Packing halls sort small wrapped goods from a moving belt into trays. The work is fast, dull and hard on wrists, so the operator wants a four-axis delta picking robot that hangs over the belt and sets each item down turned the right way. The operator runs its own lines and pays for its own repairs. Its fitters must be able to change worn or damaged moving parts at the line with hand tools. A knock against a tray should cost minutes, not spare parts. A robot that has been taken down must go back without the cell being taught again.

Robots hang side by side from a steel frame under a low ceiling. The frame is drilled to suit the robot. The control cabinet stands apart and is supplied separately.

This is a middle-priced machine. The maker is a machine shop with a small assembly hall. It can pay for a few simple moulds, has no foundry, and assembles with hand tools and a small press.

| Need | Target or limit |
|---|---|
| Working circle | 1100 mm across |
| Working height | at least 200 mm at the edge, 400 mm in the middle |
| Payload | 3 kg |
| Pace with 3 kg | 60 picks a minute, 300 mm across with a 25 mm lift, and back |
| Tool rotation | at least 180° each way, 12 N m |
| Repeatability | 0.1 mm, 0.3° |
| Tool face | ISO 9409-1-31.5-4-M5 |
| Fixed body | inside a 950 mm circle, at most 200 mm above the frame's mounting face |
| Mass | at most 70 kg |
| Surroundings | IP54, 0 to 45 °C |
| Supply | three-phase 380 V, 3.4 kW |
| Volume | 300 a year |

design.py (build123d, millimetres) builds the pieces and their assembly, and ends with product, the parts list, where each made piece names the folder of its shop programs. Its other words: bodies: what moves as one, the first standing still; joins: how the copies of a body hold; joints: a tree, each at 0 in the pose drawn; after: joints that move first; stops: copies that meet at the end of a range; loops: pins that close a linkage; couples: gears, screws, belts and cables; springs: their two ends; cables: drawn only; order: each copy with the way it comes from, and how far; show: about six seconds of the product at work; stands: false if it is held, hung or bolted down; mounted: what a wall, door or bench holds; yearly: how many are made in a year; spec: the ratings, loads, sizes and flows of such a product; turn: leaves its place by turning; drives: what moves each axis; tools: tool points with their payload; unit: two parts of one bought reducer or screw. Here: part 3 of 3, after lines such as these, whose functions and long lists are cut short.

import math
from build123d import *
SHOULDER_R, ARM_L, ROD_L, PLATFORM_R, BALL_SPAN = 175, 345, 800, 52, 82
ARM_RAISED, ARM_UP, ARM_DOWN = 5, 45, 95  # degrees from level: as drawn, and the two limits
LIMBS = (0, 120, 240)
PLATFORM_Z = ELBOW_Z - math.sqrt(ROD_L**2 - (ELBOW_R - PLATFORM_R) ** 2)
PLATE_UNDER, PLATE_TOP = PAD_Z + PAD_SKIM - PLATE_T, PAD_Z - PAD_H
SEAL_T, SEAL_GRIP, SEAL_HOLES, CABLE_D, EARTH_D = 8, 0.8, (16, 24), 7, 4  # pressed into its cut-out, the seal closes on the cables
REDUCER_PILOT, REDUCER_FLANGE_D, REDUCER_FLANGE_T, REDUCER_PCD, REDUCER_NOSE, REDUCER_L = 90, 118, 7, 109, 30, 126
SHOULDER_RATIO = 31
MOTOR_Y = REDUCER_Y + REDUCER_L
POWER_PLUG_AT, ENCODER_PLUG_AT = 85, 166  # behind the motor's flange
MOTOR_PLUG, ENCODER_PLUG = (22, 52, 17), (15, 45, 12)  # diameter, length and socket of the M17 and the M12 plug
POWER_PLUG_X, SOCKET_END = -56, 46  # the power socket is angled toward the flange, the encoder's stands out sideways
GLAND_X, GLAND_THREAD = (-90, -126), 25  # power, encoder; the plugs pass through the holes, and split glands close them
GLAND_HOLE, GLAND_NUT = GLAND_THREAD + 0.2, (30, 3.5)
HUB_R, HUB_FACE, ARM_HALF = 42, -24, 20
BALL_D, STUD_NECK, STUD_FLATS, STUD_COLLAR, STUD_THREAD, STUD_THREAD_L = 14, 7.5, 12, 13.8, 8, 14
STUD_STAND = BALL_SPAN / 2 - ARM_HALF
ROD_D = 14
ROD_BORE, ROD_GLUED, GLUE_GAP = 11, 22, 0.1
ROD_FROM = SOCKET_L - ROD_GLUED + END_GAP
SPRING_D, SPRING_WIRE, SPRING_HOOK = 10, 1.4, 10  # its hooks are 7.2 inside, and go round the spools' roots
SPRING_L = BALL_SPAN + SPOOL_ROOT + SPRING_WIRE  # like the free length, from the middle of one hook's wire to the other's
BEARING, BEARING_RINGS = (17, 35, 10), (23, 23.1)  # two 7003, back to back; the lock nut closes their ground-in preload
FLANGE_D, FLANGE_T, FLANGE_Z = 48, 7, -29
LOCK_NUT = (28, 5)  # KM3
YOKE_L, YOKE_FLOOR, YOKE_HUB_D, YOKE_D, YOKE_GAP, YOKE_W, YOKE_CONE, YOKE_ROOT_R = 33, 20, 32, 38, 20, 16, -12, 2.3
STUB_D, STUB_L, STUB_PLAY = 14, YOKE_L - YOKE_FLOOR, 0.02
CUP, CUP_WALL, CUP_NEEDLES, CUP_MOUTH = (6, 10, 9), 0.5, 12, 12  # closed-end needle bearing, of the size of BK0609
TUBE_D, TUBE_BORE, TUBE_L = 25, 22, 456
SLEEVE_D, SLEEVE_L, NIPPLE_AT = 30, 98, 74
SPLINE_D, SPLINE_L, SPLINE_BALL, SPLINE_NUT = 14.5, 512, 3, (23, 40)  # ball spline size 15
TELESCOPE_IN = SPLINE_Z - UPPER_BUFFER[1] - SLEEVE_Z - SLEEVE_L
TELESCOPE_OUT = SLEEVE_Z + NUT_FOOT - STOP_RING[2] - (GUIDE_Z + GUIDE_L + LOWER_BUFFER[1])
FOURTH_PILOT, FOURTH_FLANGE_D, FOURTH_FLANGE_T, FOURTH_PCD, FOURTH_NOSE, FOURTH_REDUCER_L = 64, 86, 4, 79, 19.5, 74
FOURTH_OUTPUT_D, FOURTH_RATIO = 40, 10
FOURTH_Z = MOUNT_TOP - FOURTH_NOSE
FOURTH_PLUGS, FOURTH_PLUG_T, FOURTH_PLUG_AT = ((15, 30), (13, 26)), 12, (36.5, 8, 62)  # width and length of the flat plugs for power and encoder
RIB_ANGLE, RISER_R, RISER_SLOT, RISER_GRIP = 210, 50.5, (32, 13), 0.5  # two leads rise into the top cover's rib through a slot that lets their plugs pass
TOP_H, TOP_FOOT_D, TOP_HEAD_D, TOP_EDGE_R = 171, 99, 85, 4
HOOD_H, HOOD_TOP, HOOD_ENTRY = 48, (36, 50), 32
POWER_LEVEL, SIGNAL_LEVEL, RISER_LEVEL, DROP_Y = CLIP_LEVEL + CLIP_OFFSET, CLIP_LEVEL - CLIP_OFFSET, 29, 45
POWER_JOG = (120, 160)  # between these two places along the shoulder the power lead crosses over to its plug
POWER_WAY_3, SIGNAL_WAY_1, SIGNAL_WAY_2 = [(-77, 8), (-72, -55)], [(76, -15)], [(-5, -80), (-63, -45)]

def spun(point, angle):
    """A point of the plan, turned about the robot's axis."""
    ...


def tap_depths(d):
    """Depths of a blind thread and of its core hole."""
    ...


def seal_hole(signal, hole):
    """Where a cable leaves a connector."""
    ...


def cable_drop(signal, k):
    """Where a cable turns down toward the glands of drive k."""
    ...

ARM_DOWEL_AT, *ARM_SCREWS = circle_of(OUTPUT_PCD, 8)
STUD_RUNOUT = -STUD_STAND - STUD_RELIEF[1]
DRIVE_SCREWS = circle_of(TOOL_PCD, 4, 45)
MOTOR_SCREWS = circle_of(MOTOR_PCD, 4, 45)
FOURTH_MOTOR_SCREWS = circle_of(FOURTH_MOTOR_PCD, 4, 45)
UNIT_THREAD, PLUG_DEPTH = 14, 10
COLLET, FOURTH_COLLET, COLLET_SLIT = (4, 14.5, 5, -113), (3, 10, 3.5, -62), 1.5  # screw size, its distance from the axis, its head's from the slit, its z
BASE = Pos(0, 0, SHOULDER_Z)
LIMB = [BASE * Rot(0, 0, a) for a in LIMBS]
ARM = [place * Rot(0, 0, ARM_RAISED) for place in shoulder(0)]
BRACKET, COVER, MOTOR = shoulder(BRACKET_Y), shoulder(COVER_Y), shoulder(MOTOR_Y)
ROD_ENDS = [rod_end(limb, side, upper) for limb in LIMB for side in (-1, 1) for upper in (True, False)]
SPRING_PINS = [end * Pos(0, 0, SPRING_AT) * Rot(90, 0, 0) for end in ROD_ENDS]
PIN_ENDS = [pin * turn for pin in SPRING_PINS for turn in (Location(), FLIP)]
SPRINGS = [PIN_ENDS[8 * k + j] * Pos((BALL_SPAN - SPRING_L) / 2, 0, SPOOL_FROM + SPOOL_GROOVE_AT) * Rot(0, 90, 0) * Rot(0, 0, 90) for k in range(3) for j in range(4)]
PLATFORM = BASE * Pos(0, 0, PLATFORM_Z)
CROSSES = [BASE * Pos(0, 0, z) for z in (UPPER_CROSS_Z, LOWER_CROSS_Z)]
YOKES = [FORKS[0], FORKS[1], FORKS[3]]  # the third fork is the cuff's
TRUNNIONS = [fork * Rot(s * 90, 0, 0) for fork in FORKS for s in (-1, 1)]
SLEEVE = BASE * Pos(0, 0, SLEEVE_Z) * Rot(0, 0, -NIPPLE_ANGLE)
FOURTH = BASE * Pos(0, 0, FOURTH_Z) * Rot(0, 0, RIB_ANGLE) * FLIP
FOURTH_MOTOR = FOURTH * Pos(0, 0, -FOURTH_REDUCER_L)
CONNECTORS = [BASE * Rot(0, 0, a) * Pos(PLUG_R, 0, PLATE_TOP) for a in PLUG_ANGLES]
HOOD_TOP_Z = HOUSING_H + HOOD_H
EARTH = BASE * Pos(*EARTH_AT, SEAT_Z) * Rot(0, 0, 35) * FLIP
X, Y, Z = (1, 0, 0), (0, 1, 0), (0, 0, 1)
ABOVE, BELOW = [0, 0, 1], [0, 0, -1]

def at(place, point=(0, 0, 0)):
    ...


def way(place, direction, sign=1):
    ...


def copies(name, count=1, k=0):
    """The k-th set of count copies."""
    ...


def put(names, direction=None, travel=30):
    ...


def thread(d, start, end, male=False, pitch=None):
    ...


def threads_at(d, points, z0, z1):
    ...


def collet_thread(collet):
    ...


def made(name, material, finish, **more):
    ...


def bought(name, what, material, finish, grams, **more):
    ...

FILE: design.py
def arm_angles(x, y, z):
    """The three shoulders' angles, from the pose as drawn, that bring the platform's centre to x, y, z from the shoulders."""
    angles = {}
    for k, limb in enumerate(LIMBS):
        u, v = spun((x, y), -limb)
        u += PLATFORM_R - SHOULDER_R
        reach = math.hypot(u, z)
        down = math.atan2(-z, u) - math.acos((ARM_L**2 + reach**2 + v**2 - ROD_L**2) / (2 * ARM_L * reach))
        angles[f"shoulder {k + 1}"] = round(math.degrees(down) + ARM_RAISED, 1)
    return angles


def cable(corners, finish, d=CABLE_D):
    """A cable along straight runs, bent to three diameters' radius at each corner."""
    points = [Vector(*p) + BASE.position for p in corners]
    runs = [(b - a).normalized() for a, b in zip(points, points[1:])]
    through = [(points[0], runs[0])]
    for corner, before, after in zip(points[1:], runs, runs[1:]):
        reach = 3 * d * math.tan(math.radians(before.get_angle(after)) / 2)
        through += [(p, run) for p, run in ((corner - before * reach, before), (corner + after * reach, after)) if (p - through[-1][0]).length > 1]
    through.append((points[-1], runs[-1]))
    return {"d": d, "finish": finish, "through": [["base", [round(v, 2) for v in p], [round(v, 4) for v in run]] for p, run in through]}


def from_connector(signal, hole, level):
    """Down from a connector's insert through one hole of its seal."""
    return [(*seal_hole(signal, hole), z) for z in (PLATE_TOP + 4, level)]


def arm_cable(signal, k, hole, via=(), short=False):
    level, x = (POWER_LEVEL, SIGNAL_LEVEL)[signal], GLAND_X[signal]
    if signal:
        to_plug = [(x, MOTOR_Y + ENCODER_PLUG_AT), (-SOCKET_END - ENCODER_PLUG[1], MOTOR_Y + ENCODER_PLUG_AT)]
    else:
        to_plug = [(x, POWER_JOG[0]), (POWER_PLUG_X, POWER_JOG[1]), (POWER_PLUG_X, MOTOR_Y + POWER_PLUG_AT - MOTOR_PLUG[1])]
    drop = [(*cable_drop(signal, k), z) for z in (36 if short else level, 0)] + [(*spun((SHOULDER_R + u, y), LIMBS[k]), 0) for u, y in to_plug]
    return cable(from_connector(signal, hole, 58 if short else level) + [(*p, level) for p in via] + drop, ("orange rubber", "green rubber")[signal])


def fourth_cable(signal, hole):
    (x, y, z), flange = FOURTH_PLUG_AT, FOURTH_Z + FOURTH_REDUCER_L
    riser, plug = [spun((r, y if signal else -y), RIB_ANGLE) for r in (RISER_R, x)]
    rise = [(*riser, RISER_LEVEL), (*riser, PLATE_UNDER + SEAL_T), (*plug, flange + 10), (*plug, flange + z - FOURTH_PLUGS[signal][1])]
    return cable(from_connector(signal, hole, RISER_LEVEL) + rise, ("orange rubber", "green rubber")[signal])


def rod_copies(j):
    return [f"Rod-{j + 1}", *copies("Socket", 2, j), *copies("Liner", 2, j), *copies("Spring pin", 2, j), *copies("Spool", 4, j), *copies("E-clip", 4, j), *([] if j % 2 else copies("Spring", 4, j // 2))]


def yoke_copies(n):
    return [f"Yoke-{n}", f"Hub key-{n}", f"Hub screw-{n}"]


def cross_copies(n):
    return [f"Cross-{n + 1}", f"Through pin-{n + 1}", *copies("Trunnion", 2, n), *copies("Needles", 4, n)]


def rod_steps(j):
    end, pin = ROD_ENDS[2 * j], SPRING_PINS[2 * j]
    spools = copies("Spool", 4, j)
    return {"group": ROD_NAMES[j], "steps": [
        put(f"Rod-{j + 1}"), put(f"Socket-{2 * j + 1}", way(end, Z, -1)), put(f"Socket-{2 * j + 2}", way(end, Z)), put(copies("Liner", 2, j), way(end, X), 15),
        put(copies("Spring pin", 2, j), way(pin, Z), 40), put([spools[0], spools[3]], way(pin, Z), 20), put([spools[1], spools[2]], way(pin, Z, -1), 20),
        put(copies("E-clip", 4, j), way(end, X, -1), 12)]}


def joint_steps(n):
    """A cross goes into the fork that is there, and a yoke onto it from below. The pins are pressed in through the cups' seats, and the cups flush with the forks."""
    out = [way(place, Z) for place in TRUNNIONS[4 * n:4 * n + 4]]
    cups = [put([f"Needle cup-{4 * n + t + 1}", f"Needles-{4 * n + t + 1}"], out[t], 12) for t in range(4)]
    return [put(f"Cross-{n + 1}", BELOW), put(f"Through pin-{n + 1}", out[0], 40), *cups[:2],
            put(f"Yoke-{n + 2}", BELOW), *[put(pin, side, 20) for pin, side in zip(copies("Trunnion", 2, n), out[2:])], *cups[2:]]


def key_step(n):
    return put(f"Hub key-{n}", way(YOKES[n - 1], X), 10)


def clamp_step(n):
    return put(f"Hub screw-{n}", way(YOKES[n - 1], Y), 25)


def shoulder_steps(k):
    back, front, n = way(LIMB[k], Y), way(LIMB[k], Y, -1), k + 1
    return [
        *[put(pad, front, 20) for pad in copies("Stop pad", 2, k)],
        put([f"Reducer housing-{n}", f"Reducer output-{n}", f"Reducer input-{n}", f"Reducer seal-{n}", *copies("Reducer bearing", 2, k)], back, 90),
        put(copies("Reducer screw", 8, k), back, 130),
        {"group": f"upper arm {n}", "steps": [put(f"Upper arm-{n}"), put(f"Arm dowel-{n}", back, 25)]},
        put(f"@upper arm {n}", front), put(copies("Arm screw", len(ARM_SCREWS), k), front, 55),
        put(f"Ball stud-{4 * k + 1}", front, 20), put(f"Ball stud-{4 * k + 3}", back, 20)]


def motor_steps(k):
    back, front, n = way(LIMB[k], Y), way(LIMB[k], Y, -1), k + 1
    return [
        {"group": f"gland plate {n}", "steps": [put(f"Gland plate-{n}"), put(copies("Cover gland", 2, k), front, 15), put(copies("Gland nut", 2, k), back, 15)]},
        put(f"@gland plate {n}", back, 90), put(copies("Gland plate screw", 2, k), back, 15),
        put([f"Arm servo-{n}", f"Arm rotor-{n}", f"Arm brake-{n}", f"Arm encoder-{n}", *copies("Arm servo bearing", 2, k)], back, 40),
        put(copies("Motor screw", 4, k), back, 20), put(f"Collet screw-{n}", BELOW, 55), put(f"Motor plug-{n}", front, 15), put(f"Encoder plug-{n}", way(LIMB[k], X, -1), 15)]


def bushed_cover(cover, k, out, travel):
    """A cover takes the k-th set of bushes on the bench, and then goes on."""
    return [{"group": f"cover {k + 1}", "steps": [put(cover), put(copies("Cover bush", 4, k), out, 10)]}, put(f"@cover {k + 1}", out, travel)]


def cover_steps(k):
    back = way(LIMB[k], Y)
    return [put(f"Cover gasket-{k + 1}", back, 240), *bushed_cover(f"Drive cover-{k + 1}", k, back, 240), put(copies("Cover screw", 4, k), back, 20)]


ROD_NAMES = [f"rod {k + 1}{side}" for k in range(3) for side in "ab"]
ROCK, ELBOW_TURN, WRIST_TURN = {"tilt": [-45, 45], "lean": [-45, 45]}, ([-125, 20], [-20, 125]), [-55, 55]  # a socket rocks across its stud and turns about it
# The narrow grooves hold the hooks square, so that each spring flexes between their necks and keeps the rods from spinning.
SPRING_ENDS = [[at(place, (0, 0, z)) for z in (SPRING_HOOK, SPRING_L - SPRING_HOOK)] for place in SPRINGS]
ALLOY, STRONG_ALLOY, STAINLESS, ACETAL = "aluminium 6061-T6", "aluminium 7075-T6", "stainless steel 303", "acetal (POM)"
SHAFT_STEEL, NICKEL = "alloy steel 42CrMo4", "nickel-plated steel"  # the bar is bought quenched and tempered, 750 MPa yield
STUD_STEEL = "stainless steel 420"  # the bar is bought quenched and tempered, 600 MPa yield
BLACK, PAINTED, SILVER, WHITE, GREY = "#1c1c1e anodised aluminium", "#1c1c1e paint", "aluminium", "#f2f2f2 plastic", "#8e8e8c paint"
REDUCER = "planetary reducer size 90, two stages, 31:1, 140 N m, flange output"
SERVO = "AC servo motor 80 mm, 1 kW, 400 V, 3.18 N m, 3000 rpm rated, 5000 at most, with 24 V brake, thermistor and batteryless multi-turn absolute encoder"
FOURTH_REDUCER = "planetary reducer size 64, 10:1, 40 N m, flange output"
FOURTH_SERVO = "AC servo motor 60 mm, 400 W, 230 V, 1.27 N m, 3000 rpm, with thermistor and batteryless multi-turn absolute encoder"
CONNECTOR = "heavy-duty rectangular connector size 6B, pin and socket insert of 24 poles and earth, 230/400 V 10 A, two levers, IP65"
SPLINE = f"ball spline size 15, preloaded, sealed nut {SPLINE_NUT[0]} x {SPLINE_NUT[1]}, 30 N m dynamic, 74 N m static, ground shaft {SPLINE_L + STUB_L} long with machined ends"
NEEDLE_BEARING = "closed-end drawn-cup needle bearing, 6 x 10 x 9, graded for preload"
SPINDLE_BEARING = "sealed angular-contact ball bearing 7003 B-2RS, 17 x 35 x 10, 40 degrees, matched for light preload"
MID_STROKE = 35  # one arm has its whole range when the other two stand here

# The controller keeps the platform within the telescope's stroke: 1100 across and 260 high at the rim, 442 high in the middle.
# Past that, the telescope's buffers stop the three arms together, and the stop pads each arm alone.
PICK, PLACE, CARRY_Z, SET_Z = (-330, -140), (360, 120), -700, -850

product = {
    "name": "Four-axis delta picking robot, 1100 mm, 3 kg",
    "yearly": 300,
    "pieces": {
        **made("Base plate", "structural steel S355", PAINTED), **made("Drive bracket", ALLOY, BLACK), **made("Gland plate", "aluminium 5052-H32", BLACK),
        **made("Drive cover", "ABS V0", WHITE), **made("Top cover", "ABS V0", WHITE), **made("Cover gasket", "foam", "black rubber"), **made("Top gasket", "foam", "black rubber"),
        **made("Cover bush", STAINLESS, "stainless steel"), **made("Stop pad", "rubber", "black rubber"), **made("Cable seal", "rubber EPDM", "black rubber"), **made("Riser seal", "rubber EPDM", "black rubber"),
        **made("Upper arm", STRONG_ALLOY, BLACK, threads=[thread(STUD_THREAD, (ARM_L, 0, -ARM_HALF), (ARM_L, 0, ARM_HALF))]),
        **made("Ball stud", STUD_STEEL, "stainless steel", threads=[thread(STUD_THREAD, (0, 0, STUD_RUNOUT), (0, 0, -STUD_STAND - STUD_THREAD_L), True)]),
        **made("Socket", ALLOY, BLACK), **made("Liner", ACETAL, "#d8d8d8 plastic"), **made("Spring pin", STAINLESS, "stainless steel"), **made("Spool", ACETAL, "#d9d0a8 plastic"),
        **made("Spring", "stainless steel 304", "stainless steel"),
        **made("Platform", ALLOY, SILVER, threads=[thread(STUD_THREAD, (*spun((PLATFORM_R, -ARM_HALF), a), 0), (*spun((PLATFORM_R, ARM_HALF), a), 0)) for a in LIMBS]),
        **made("Bearing cap", "aluminium 5052-H32", SILVER), **made("Spindle", SHAFT_STEEL, NICKEL),
        **made("Yoke", STRONG_ALLOY, SILVER), **made("Cross", SHAFT_STEEL, NICKEL), **made("Cuff", STRONG_ALLOY, SILVER), **made("Sleeve", ALLOY, BLACK),
        **made("Stop ring", "stainless steel 304", "stainless steel"), **made("Guide", ACETAL, "#d8d8d8 plastic"),
        **made("Drive stub", SHAFT_STEEL, NICKEL), **made("Fourth mount", ALLOY, BLACK),
        **bought("Rod", f"carbon fibre tube {ROD_D} x {ROD_BORE}, twill, {ROD_L - 2 * ROD_FROM} long", "carbon fibre", "#2b2c2f plastic", 67),
        **bought("Central tube", f"carbon fibre tube {TUBE_D} x {TUBE_BORE}, twill, {TUBE_L} long", "carbon fibre", "#2b2c2f plastic", 78),
        **bought("Reducer housing", REDUCER, "steel", "blackened steel", 2350, threads=threads_at(5, MOTOR_SCREWS, -REDUCER_L, UNIT_THREAD - REDUCER_L)),
        **bought("Reducer output", REDUCER, "steel", "steel", 1200, threads=threads_at(6, ARM_SCREWS, 0, -UNIT_THREAD)),
        **bought("Reducer input", REDUCER, "steel", "steel", 250, threads=[collet_thread(COLLET)]),
        **bought("Reducer bearing", REDUCER, "steel", "steel", 120), **bought("Reducer seal", REDUCER, "rubber NBR", "black rubber", 15),
        **bought("Arm servo", SERVO, "aluminium", "#303236 paint", 2150), **bought("Arm rotor", SERVO, "steel", "steel", 900), **bought("Arm servo bearing", SERVO, "steel", "steel", 70),
        **bought("Arm brake", SERVO, "steel", "#55565a paint", 650), **bought("Arm encoder", SERVO, "plastic", "#b02018 plastic", 90),
        **bought("Fourth reducer housing", FOURTH_REDUCER, "steel", "blackened steel", 800, threads=threads_at(4, FOURTH_MOTOR_SCREWS, -FOURTH_REDUCER_L, UNIT_THREAD - FOURTH_REDUCER_L)),
        **bought("Fourth reducer output", FOURTH_REDUCER, "steel", "steel", 400, threads=threads_at(5, DRIVE_SCREWS, 0, -10)),
        **bought("Fourth reducer input", FOURTH_REDUCER, "steel", "steel", 60, threads=[collet_thread(FOURTH_COLLET)]),
        **bought("Fourth servo", FOURTH_SERVO, "aluminium", "#303236 paint", 900), **bought("Fourth rotor", FOURTH_SERVO, "steel", "steel", 280),
        **bought("Fourth encoder", FOURTH_SERVO, "plastic", "#b02018 plastic", 60),
        **bought("Motor plug", "keyed push-pull power plug M17, 7 poles, 630 V 14 A", "zinc", "chrome", 55),
        **bought("Encoder plug", "keyed push-pull signal plug M12, 8 poles, shielded, 30 V 2 A", "zinc", "chrome", 25),
        **bought("Fourth plug", "keyed latching flat servo power plug, 4 poles, 250 V 9 A", "plastic", "black plastic", 10),
        **bought("Fourth encoder plug", "keyed latching flat servo encoder plug, 7 poles, shielded, 30 V 1 A", "plastic", "black plastic", 8),
        **bought("Connector housing", CONNECTOR, "aluminium", GREY, 85),
        **bought("Connector insert", CONNECTOR, "plastic", "#b8b8b0 plastic", 60), **bought("Pin insert", CONNECTOR, "plastic", "#b8b8b0 plastic", 50),
        **bought("Connector hood", CONNECTOR, "aluminium", GREY, 110, threads=[thread(HOOD_ENTRY, (0, 0, HOOD_TOP_Z), (0, 0, HOOD_TOP_Z - 14), pitch=1.5)]),
        **bought("Connector lever", CONNECTOR, "steel", GREY, 20),
        **bought("Hood gland", "EMC screw gland M32, nickel-plated, for 18 mm shielded cable", "brass", "chrome", 110, threads=[thread(HOOD_ENTRY, (0, 0, 0), (0, 0, -8), True, 1.5)]),
        **bought("Hood grommet", "membrane cable entry M32 x 1.5, IP66", "plastic", "#8e8e8c plastic", 6, threads=[thread(HOOD_ENTRY, (0, 0, 0), (0, 0, -6), True, 1.5)]),
        **bought("Cover gland", "split EMC screw gland M25 with a reducing insert for shielded leads of 6 to 8 mm, IP54", "zinc", "chrome", 55, threads=[thread(GLAND_THREAD, (0, 0, 0), (0, 0, -8), True, 1.5)]),
        **bought("Gland nut", "hex lock nut M25x1.5, 30 across flats, 3.5 high", "brass", "chrome", 9, threads=[thread(GLAND_THREAD, (0, 0, 0), (0, 0, GLAND_NUT[1]), pitch=1.5)]),
        **bought("Lifting eye", "eye bolt DIN580 M10, 230 kg, steel C15E", "forged steel C15E", "blackened steel", 93, threads=[thread(10, (0, 0, -17), (0, 0, 0), True)]),
        **bought("Seal plug", "blanking plug 4 mm for a cable entry seal", "pa6", "black plastic", 0.2),
        **bought("Diamond pin", "diamond dowel pin 6 x 16, shank r6, head e7, hardened and ground steel", "hardened steel", "steel", 2.9),
        **bought("Through pin", "hardened dowel pin 6 m6 x 35, steel, ISO 8734", "hardened steel", "steel", 7.7),
        **bought("Trunnion", "hardened dowel pin 6 m6 x 14, steel, ISO 8734", "hardened steel", "steel", 3),
        **bought("Needle cup", NEEDLE_BEARING, "case-hardened sheet steel", "bright steel", 1.43),
        **bought("Needles", NEEDLE_BEARING, "bearing steel 100Cr6 needles in a steel cage", "bright steel", 1.17),
        **bought("Hub key", "parallel key DIN6885 A 5 x 5 x 10, steel C45", "steel C45", "bright steel", 1.8),
        **bought("Spline shaft", SPLINE, "hardened steel", "steel", 630, threads=[thread(6, (0, 0, -SPLINE_L), (0, 0, tap_depths(6)[0] - SPLINE_L))]),
        **bought("Spline nut", SPLINE, "hardened steel", "steel", 65), **bought("Nut key", "parallel key 3.5 x 3.5 x 20 for a spline nut, steel C45", "steel C45", "bright steel", 1.8),
        **bought("Snap ring", "bore snap ring SB 23, groove 23.7 x 1.1", "spring steel", "blackened spring steel", 0.9),
        **bought("Upper buffer", "polyurethane buffer ring 30 x 14.2 x 8, 95 Shore A", "TPU", "black rubber", 5),
        **bought("Lower buffer", "polyurethane buffer ring 20 x 14.2 x 10, 95 Shore A", "TPU", "black rubber", 2),
        **bought("Guide washer", "heavy washer DIN 7349 M6, 17 x 3", "steel", "zinc steel", 4.6),
        **bought("Bearing outer ring", SPINDLE_BEARING, "bearing steel 100Cr6", "steel", 21), **bought("Bearing inner ring", SPINDLE_BEARING, "bearing steel 100Cr6", "steel", 12),
        **bought("Lock nut", "slotted bearing lock nut KM3, M17 x 1, DIN 981", "steel", "steel", 13, threads=[thread(BEARING[0], (0, 0, 0), (0, 0, LOCK_NUT[1]), pitch=1)]),
        **bought("Grease nipple", "grease nipple M4, ball head", "steel", "blackened steel", 1, threads=[thread(4, (0, 0, 0), (0, 0, -3), True)]),
        **bought("Cable clip", "nylon P-clip 7 mm, M5", "pa6", "black plastic", 1), **bought("Clip spacer", "aluminium spacer 8 x 5.3 x 24", "aluminium", SILVER, 2),
        **bought("Earth terminal", "earth lug M5 for 2.5 mm2 wire", "copper", "tin-plated steel", 1), **bought("Earth washer", "serrated lock washer DIN 6798 A, M5", "steel", "zinc steel", 0.3),
        "E-clip": {"bought": "DIN6799 4", "finish": "stainless steel"}, "Cover screw": {"bought": "ISO4762 M4x16", "finish": "stainless steel"},
        **{name: {"bought": size} for size, names in {
            "ISO2338 6x16": ["Bracket dowel", "Arm dowel"], "ISO7380 M6x12": ["Guide screw"],
            "ISO4762 M8x20": ["Bracket screw"], "ISO4762 M6x25": ["Arm screw"], "ISO4762 M5x35": ["Clip screw"], "ISO4762 M5x16": ["Reducer screw", "Motor screw", "Hub screw"],
            "ISO4762 M5x12": ["Stub screw"], "ISO4762 M5x8": ["Earth screw"], "ISO4762 M4x16": ["Fourth motor screw", "Collet screw"],
            "ISO4762 M3x10": ["Fourth collet screw"], "ISO7380 M5x12": ["Mount screw"],
            "ISO4762 M4x10": ["Fourth reducer screw", "Connector screw"], "ISO7380 M4x12": ["Gland plate screw", "Top cover screw"], "ISO7380 M3x10": ["Cap screw"]}.items() for name in names},
    },
    "bodies": {
        "base": ["Base plate-1"],
        **{f"arm {k + 1}": [f"Upper arm-{k + 1}", f"Reducer output-{k + 1}", f"Arm dowel-{k + 1}", *copies("Arm screw", len(ARM_SCREWS), k), f"Ball stud-{4 * k + 1}", f"Ball stud-{4 * k + 3}"] for k in range(3)},
        **{f"rotor {k + 1}": [f"Arm rotor-{k + 1}", f"Reducer input-{k + 1}", f"Collet screw-{k + 1}"] for k in range(3)},
        **{name: rod_copies(j) for j, name in enumerate(ROD_NAMES)},
        "platform": ["Platform-1", *copies("Ball stud", 12)[1::2], *copies("Bearing outer ring", 2), "Bearing cap-1", *copies("Cap screw", 3)],
        "spindle": ["Spindle-1", *copies("Bearing inner ring", 2), "Lock nut-1", *yoke_copies(3), *copies("Needle cup", 2, 3)],
        "fourth output": ["Fourth reducer output-1", "Drive stub-1", *copies("Stub screw", 4), *yoke_copies(1), *copies("Needle cup", 2, 0)],
        "rotor 4": ["Fourth rotor-1", "Fourth reducer input-1", "Fourth collet screw-1"],
        "upper cross": cross_copies(0),
        "inner shaft": ["Spline shaft-1", "Upper buffer-1", "Lower buffer-1", "Guide-1", "Guide washer-1", "Guide screw-1", *yoke_copies(2), *copies("Needle cup", 2, 1)],
        "outer shaft": ["Central tube-1", "Sleeve-1", "Cuff-1", "Spline nut-1", "Nut key-1", "Stop ring-1", "Snap ring-1", "Grease nipple-1", *copies("Needle cup", 2, 2)],
        "lower cross": cross_copies(1),
    },
    # Studs, lock nut and screws go in with threadlocker; the covers' screws have a nylon patch instead, and take 1 N m on their bushes.
    # The gland plates are bedded on flange sealant. The earth screw goes in dry, and its washer bites into the bare spot face. The hub screws are class 12.9 and take 9 N m.
    # The bearing cap bears on the outer rings alone; its screws are drawn up in turn to 0.5 N m.
    # Each rod is bonded in a jig that holds its sockets on two balls, 800 apart within 0.05, with both spring pins lying on one plane.
    # The central tube is bonded in a jig that holds the cuff by a pin through its fork and the sleeve by its keyway, in line within 0.2 degrees.
    # Each arm's dowel is pressed into the arm on the bench, over an anvil in the hub's pocket, so that no press works through the reducer's bearings.
    "joins": [
        *[[pin, "Base plate-1", "press"] for pin in (*copies("Bracket dowel", 3), *copies("Diamond pin", 3))],
        *[[bush, cover, "press"] for k, cover in enumerate((*copies("Drive cover", 3), "Top cover-1")) for bush in copies("Cover bush", 4, k)],
        *[join for n in (1, 2, 3) for join in (
            [f"Arm dowel-{n}", f"Upper arm-{n}", "press"], *[[pad, f"Drive bracket-{n}", "glue"] for pad in copies("Stop pad", 2, n - 1)], [f"Arm rotor-{n}", f"Reducer input-{n}", "clamp"],
            [f"Motor plug-{n}", f"Arm servo-{n}", "press"], [f"Encoder plug-{n}", f"Arm encoder-{n}", "press"])],
        *[join for n in range(1, 13) for join in ([f"Socket-{n}", f"Rod-{(n + 1) // 2}", "glue"], [f"Liner-{n}", f"Socket-{n}", "press"], [f"Spring pin-{n}", f"Socket-{n}", "press"])],
        *[[f"E-clip-{n}", f"Spring pin-{(n + 1) // 2}", "snap"] for n in range(1, 25)],
        *[[pin, f"Cross-{n + 1}", "press"] for n in range(2) for pin in (f"Through pin-{n + 1}", *copies("Trunnion", 2, n))],
        *[[cup, fork, "press"] for n, fork in enumerate(("Yoke-1", "Yoke-2", "Cuff-1", "Yoke-3")) for cup in copies("Needle cup", 2, n)],
        *[[f"Yoke-{n + 1}", stub, "clamp"] for n, stub in enumerate(("Drive stub-1", "Spline shaft-1", "Spindle-1"))],
        ["Spline nut-1", "Sleeve-1", "press"], ["Snap ring-1", "Sleeve-1", "snap"], ["Upper buffer-1", "Spline shaft-1", "press"], ["Lower buffer-1", "Spline shaft-1", "press"],
        *[[plug, "Fourth servo-1", "press"] for plug in ("Fourth plug-1", "Fourth encoder plug-1")], *[[seal, "Base plate-1", "press"] for seal in (*copies("Cable seal", 2), "Riser seal-1")],
        *[[f"Connector lever-{n + 1}", f"Connector housing-{n // 2 + 1}", "snap"] for n in range(4)],
        ["Seal plug-1", "Cable seal-2", "press"], ["Sleeve-1", "Central tube-1", "glue"], ["Cuff-1", "Central tube-1", "glue"], ["Fourth rotor-1", "Fourth reducer input-1", "clamp"],
    ],
    "joints": [
        *[{"name": f"shoulder {k + 1}", "type": "hinge", "on": "base", "moves": f"arm {k + 1}", "at": at(ARM[k]), "axis": way(LIMB[k], Y), "range": [ARM_RAISED - ARM_UP, ARM_RAISED + ARM_DOWN],
           "after": {f"shoulder {n + 1}": MID_STROKE for n in range(3) if n != k}} for k in range(3)],
        *[{"name": f"motor {k + 1}", "type": "hinge", "on": "base", "moves": f"rotor {k + 1}", "at": at(MOTOR[k]), "axis": way(LIMB[k], Y)} for k in range(3)],
        *[{"name": f"elbow {name[4:]}", "type": "ball", "on": f"arm {name[4]}", "moves": name, "at": at(ROD_ENDS[2 * j]), "axis": way(ROD_ENDS[2 * j], X), "range": {**ROCK, "turn": ELBOW_TURN[j % 2]}}
          for j, name in enumerate(ROD_NAMES)],
        {"name": "wrist 1a", "type": "ball", "on": ROD_NAMES[0], "moves": "platform", "at": at(ROD_ENDS[1]), "axis": way(ROD_ENDS[1], X), "range": {**ROCK, "turn": WRIST_TURN}},
        {"name": "spindle", "type": "hinge", "on": "platform", "moves": "spindle", "at": at(PLATFORM), "axis": ABOVE},
        {"name": "tool turn", "type": "hinge", "on": "base", "moves": "fourth output", "at": at(FOURTH), "axis": ABOVE, "range": [-360, 360]},
        {"name": "motor 4", "type": "hinge", "on": "base", "moves": "rotor 4", "at": at(FOURTH_MOTOR), "axis": ABOVE},
        {"name": "upper joint x", "type": "hinge", "on": "fourth output", "moves": "upper cross", "at": at(CROSSES[0]), "axis": X, "range": [-45, 45]},
        {"name": "upper joint y", "type": "hinge", "on": "upper cross", "moves": "inner shaft", "at": at(CROSSES[0]), "axis": Y, "range": [-45, 45]},
        {"name": "telescope", "type": "slide", "on": "inner shaft", "moves": "outer shaft", "at": at(SLEEVE, (0, 0, NIPPLE_AT)), "axis": BELOW, "range": [-round(TELESCOPE_IN, 1), round(TELESCOPE_OUT, 1)]},
        {"name": "lower joint y", "type": "hinge", "on": "outer shaft", "moves": "lower cross", "at": at(CROSSES[1]), "axis": Y, "range": [-45, 45]},
    ],
    "loops": [
        *[{"between": [name, "platform"], "type": "ball", "at": at(ROD_ENDS[2 * j + 1])} for j, name in enumerate(ROD_NAMES) if j],
        *[{"between": ["lower cross", "spindle"], "at": at(place, (0, 0, (YOKE_GAP + CUP[2]) / 2)), "axis": X} for place in TRUNNIONS[-2:]],
    ],
    "stops": [
        {"joint": "telescope", "at": -round(TELESCOPE_IN, 1), "between": ["Sleeve-1", "Upper buffer-1"]},
        {"joint": "telescope", "at": round(TELESCOPE_OUT, 1), "between": ["Stop ring-1", "Lower buffer-1"]},
    ],
    "couples": [
        *[{"follows": f"motor {n}", "drive": f"shoulder {n}", "ratio": SHOULDER_RATIO, "between": [f"Reducer input-{n}", f"Reducer output-{n}"], "unit": True} for n in (1, 2, 3)],
        {"follows": "motor 4", "drive": "tool turn", "ratio": FOURTH_RATIO, "between": ["Fourth reducer input-1", "Fourth reducer output-1"], "unit": True},
    ],
    "springs": [{"copy": f"Spring-{n + 1}", "from": [ROD_NAMES[n // 4 * 2], a], "to": [ROD_NAMES[n // 4 * 2 + 1], b]} for n, (a, b) in enumerate(SPRING_ENDS)],
    "drives": [
        *[{"joint": f"shoulder {n}", "by": [f"Arm servo-{n}", f"Arm rotor-{n}"], "rated": 94, "peak": 140, "speed": 965, "brake": True} for n in (1, 2, 3)],
        {"joint": "tool turn", "by": ["Fourth servo-1", "Fourth rotor-1"], "rated": 12, "peak": 36, "speed": 1800, "brake": False},
    ],
    "tools": [{"on": "Spindle-1", "at": at(PLATFORM, (0, 0, FLANGE_Z)), "payload_kg": 3}],
    # The cabinet (three-phase 380 V, 3.4 kW) holds the four drives, the 24 V supply, a key switch with a hold-to-run button that releases the brakes, and the
    # two-channel stop circuit, which takes the torque off the drives and drops the brakes. Its cables end at the two connectors.
    # The encoders need no battery and keep their zero when the robot is unplugged; each reports its motor's thermistor, and the drive stops a motor whose case passes 80 C.
    # The drives cap each arm's torque at 140 N m, its reducer's rating; the servos alone could push 280 N m.
    # The breaker and the drives' current limits guard the motors too. The covers are sealed; the motors' heat goes through flanges and reducers into the base plate,
    #   which is enough for picking at about a quarter of the rated torque, rms.
    # Power connector, with pins on the robot and sockets in the hood: drives 1 to 3 (400 V, 3 A rated, 4.5 A at the torque cap) and their brake outputs (24 V, 0.5 A each) reach the arm
    #   servos by cables 1 to 3 (4 x 0.5 + 2 x 0.25 mm2, shielded); drive 4 (230 V, 2.8 A rated, 8.4 A peak) reaches the fourth servo by cable 4; earth goes to the base plate by cable 9.
    # Signal connector, with sockets on the robot and pins in the hood, so that neither hood fits the other's housing: each drive's encoder input (5 V, 0.2 A, one data pair)
    #   reaches its encoder by cables 5 to 8, shielded.
    # Each connector's leads come as one tested harness: the plugs go down through the cut-out and on through the gland holes or the riser slot, and seals and glands close round the leads.
    "cables": [
        arm_cable(0, 0, (1, -1)), arm_cable(0, 1, (1, 1), short=True), arm_cable(0, 2, (-1, 1), POWER_WAY_3), fourth_cable(0, (-1, -1)),
        arm_cable(1, 0, (1, 1), SIGNAL_WAY_1), arm_cable(1, 1, (1, -1), SIGNAL_WAY_2), arm_cable(1, 2, (-1, -1), short=True), fourth_cable(1, (-1, 1)),
        cable(from_connector(0, (0, 0), 60) + [(*at(EARTH, (-40, 0, 0))[:2], 60), (*at(EARTH, (-28, 0, 0))[:2], PLATE_UNDER - 2.5), (*at(EARTH, (-18, 0, 0))[:2], PLATE_UNDER - 2.5)], "#9ac020 rubber", EARTH_D),
    ],
    "order": [
        put("Base plate-1"), put([*copies("Bracket dowel", 3), *copies("Diamond pin", 3)], BELOW, 15), put(copies("Drive bracket", 3), BELOW, 20),
        put(copies("Bracket screw", 12), ABOVE, 35), put(copies("Lifting eye", 3), ABOVE, 25),
        *[step for k in range(3) for step in shoulder_steps(k)],
        put("Fourth mount-1", ABOVE, 15), put(copies("Mount screw", 3), ABOVE, 20),
        put(["Fourth reducer housing-1", "Fourth reducer output-1", "Fourth reducer input-1"], ABOVE), put(copies("Fourth reducer screw", 4), ABOVE, 15),
        put(["Fourth servo-1", "Fourth rotor-1", "Fourth encoder-1"], ABOVE), put(copies("Fourth motor screw", 4), ABOVE, 20), put("Fourth collet screw-1", way(FOURTH, Y, -1), 40),
        put("Drive stub-1", BELOW, 15), put(copies("Stub screw", 4), BELOW, 20), key_step(1), put(["Fourth plug-1", "Fourth encoder plug-1"], BELOW, 15), put("Riser seal-1", BELOW, 15),
        {"group": "upper joint", "steps": [put("Yoke-1"), *joint_steps(0)]}, put("@upper joint", BELOW, 20), clamp_step(1),
        {"group": "spline", "steps": [
            put(["Spline shaft-1", "Spline nut-1"]), put("Nut key-1", way(SLEEVE, X), 10), put("Stop ring-1", BELOW, SPLINE_L), put("Lower buffer-1", BELOW, 20), put("Guide-1", BELOW, 10),
            put("Guide washer-1", BELOW, 10), put("Guide screw-1", BELOW, 20)]},
        {"group": "telescope", "steps": [
            put("Central tube-1"), put("Cuff-1", BELOW, 35), put("Sleeve-1", ABOVE, 55), put("Grease nipple-1", way(SLEEVE, Y), 10), *joint_steps(1),
            put("@spline", ABOVE, SPLINE_L), put("Snap ring-1", ABOVE, 60), put("Upper buffer-1", ABOVE, 25), key_step(2)]},
        put("@telescope", BELOW, 20), clamp_step(2),
        *[step for k in range(3) for step in motor_steps(k)],
        put(copies("Cable seal", 2), BELOW, 15), put("Seal plug-1", BELOW, 15), put([*copies("Connector housing", 2), "Pin insert-1", "Connector insert-2"], ABOVE, 10), put(copies("Connector screw", 8), ABOVE, 15),
        *[step for n in range(1, 5) for step in (
            {"group": f"clip {n}", "steps": [put(f"Clip screw-{n}"), put(f"Cable clip-{n}", ABOVE, 40), put(f"Clip spacer-{n}", ABOVE, 40)]}, put(f"@clip {n}", BELOW, 15))],
        {"group": "earth", "steps": [put("Earth screw-1"), put("Earth terminal-1", ABOVE, 12), put("Earth washer-1", ABOVE, 12)]}, put("@earth", BELOW, 12),
        put("Top gasket-1", ABOVE, TOP_H), *bushed_cover("Top cover-1", 3, ABOVE, TOP_H), put(copies("Top cover screw", 4), ABOVE, 15),
        put([*copies("Connector hood", 2), "Connector insert-1", "Pin insert-2"], ABOVE, 30), *[put(f"Connector lever-{n + 1}", way(CONNECTORS[n // 2], Y, (-1) ** n), 35) for n in range(4)],
        put(["Hood gland-1", "Hood grommet-1"], ABOVE, 12),
        *[step for k in range(3) for step in cover_steps(k)],
        {"group": "platform", "steps": [
            put("Platform-1"), *[put([f"Bearing outer ring-{n}", f"Bearing inner ring-{n}"], ABOVE) for n in (1, 2)],
            put("Spindle-1", BELOW, 50), put("Lock nut-1", ABOVE, 25), put("Bearing cap-1", ABOVE, 25), put(copies("Cap screw", 3), ABOVE, 12), key_step(3),
            *[put(f"Ball stud-{n + 1}", way(ROD_ENDS[n], X, -1), 20) for n in range(1, 12, 2)]]},
        put("@platform", BELOW, 20), clamp_step(3),
        *[step for j, name in enumerate(ROD_NAMES) for step in (rod_steps(j), put(f"@{name}", way(ROD_ENDS[2 * j], X, -1), 10))],
        *[put(f"Spring-{n + 1}", way(PIN_ENDS[n // 4 * 8 + n % 4], Z), 15) for n in range(12)],
    ],
    "show": [
        {"move": {**arm_angles(*PICK, CARRY_Z), "tool turn": -180}, "seconds": 1},
        {"move": arm_angles(*PICK, SET_Z), "seconds": 0.5}, {"move": arm_angles(*PICK, CARRY_Z), "seconds": 0.5},
        {"move": {**arm_angles(*PLACE, CARRY_Z), "tool turn": 190}, "seconds": 1.3},
        {"move": arm_angles(*PLACE, SET_Z), "seconds": 0.5}, {"move": arm_angles(*PLACE, CARRY_Z), "seconds": 0.5},
        {"move": {**arm_angles(0, 0, -990), "tool turn": 90}, "seconds": 0.9},
        {"move": {**arm_angles(0, 0, PLATFORM_Z), "tool turn": 0}, "seconds": 0.9},
    ],
    "spec": {"grams": 60000, "volts": 380, "watts": 3400, "ip": 54, "mates": [["Spindle-1", "PCD 31.5"]], "loads": [{"joint": "tool turn", "newton_metres": 12}]},
    "stands": False,
    "mounted": ["Base plate-1"],
}
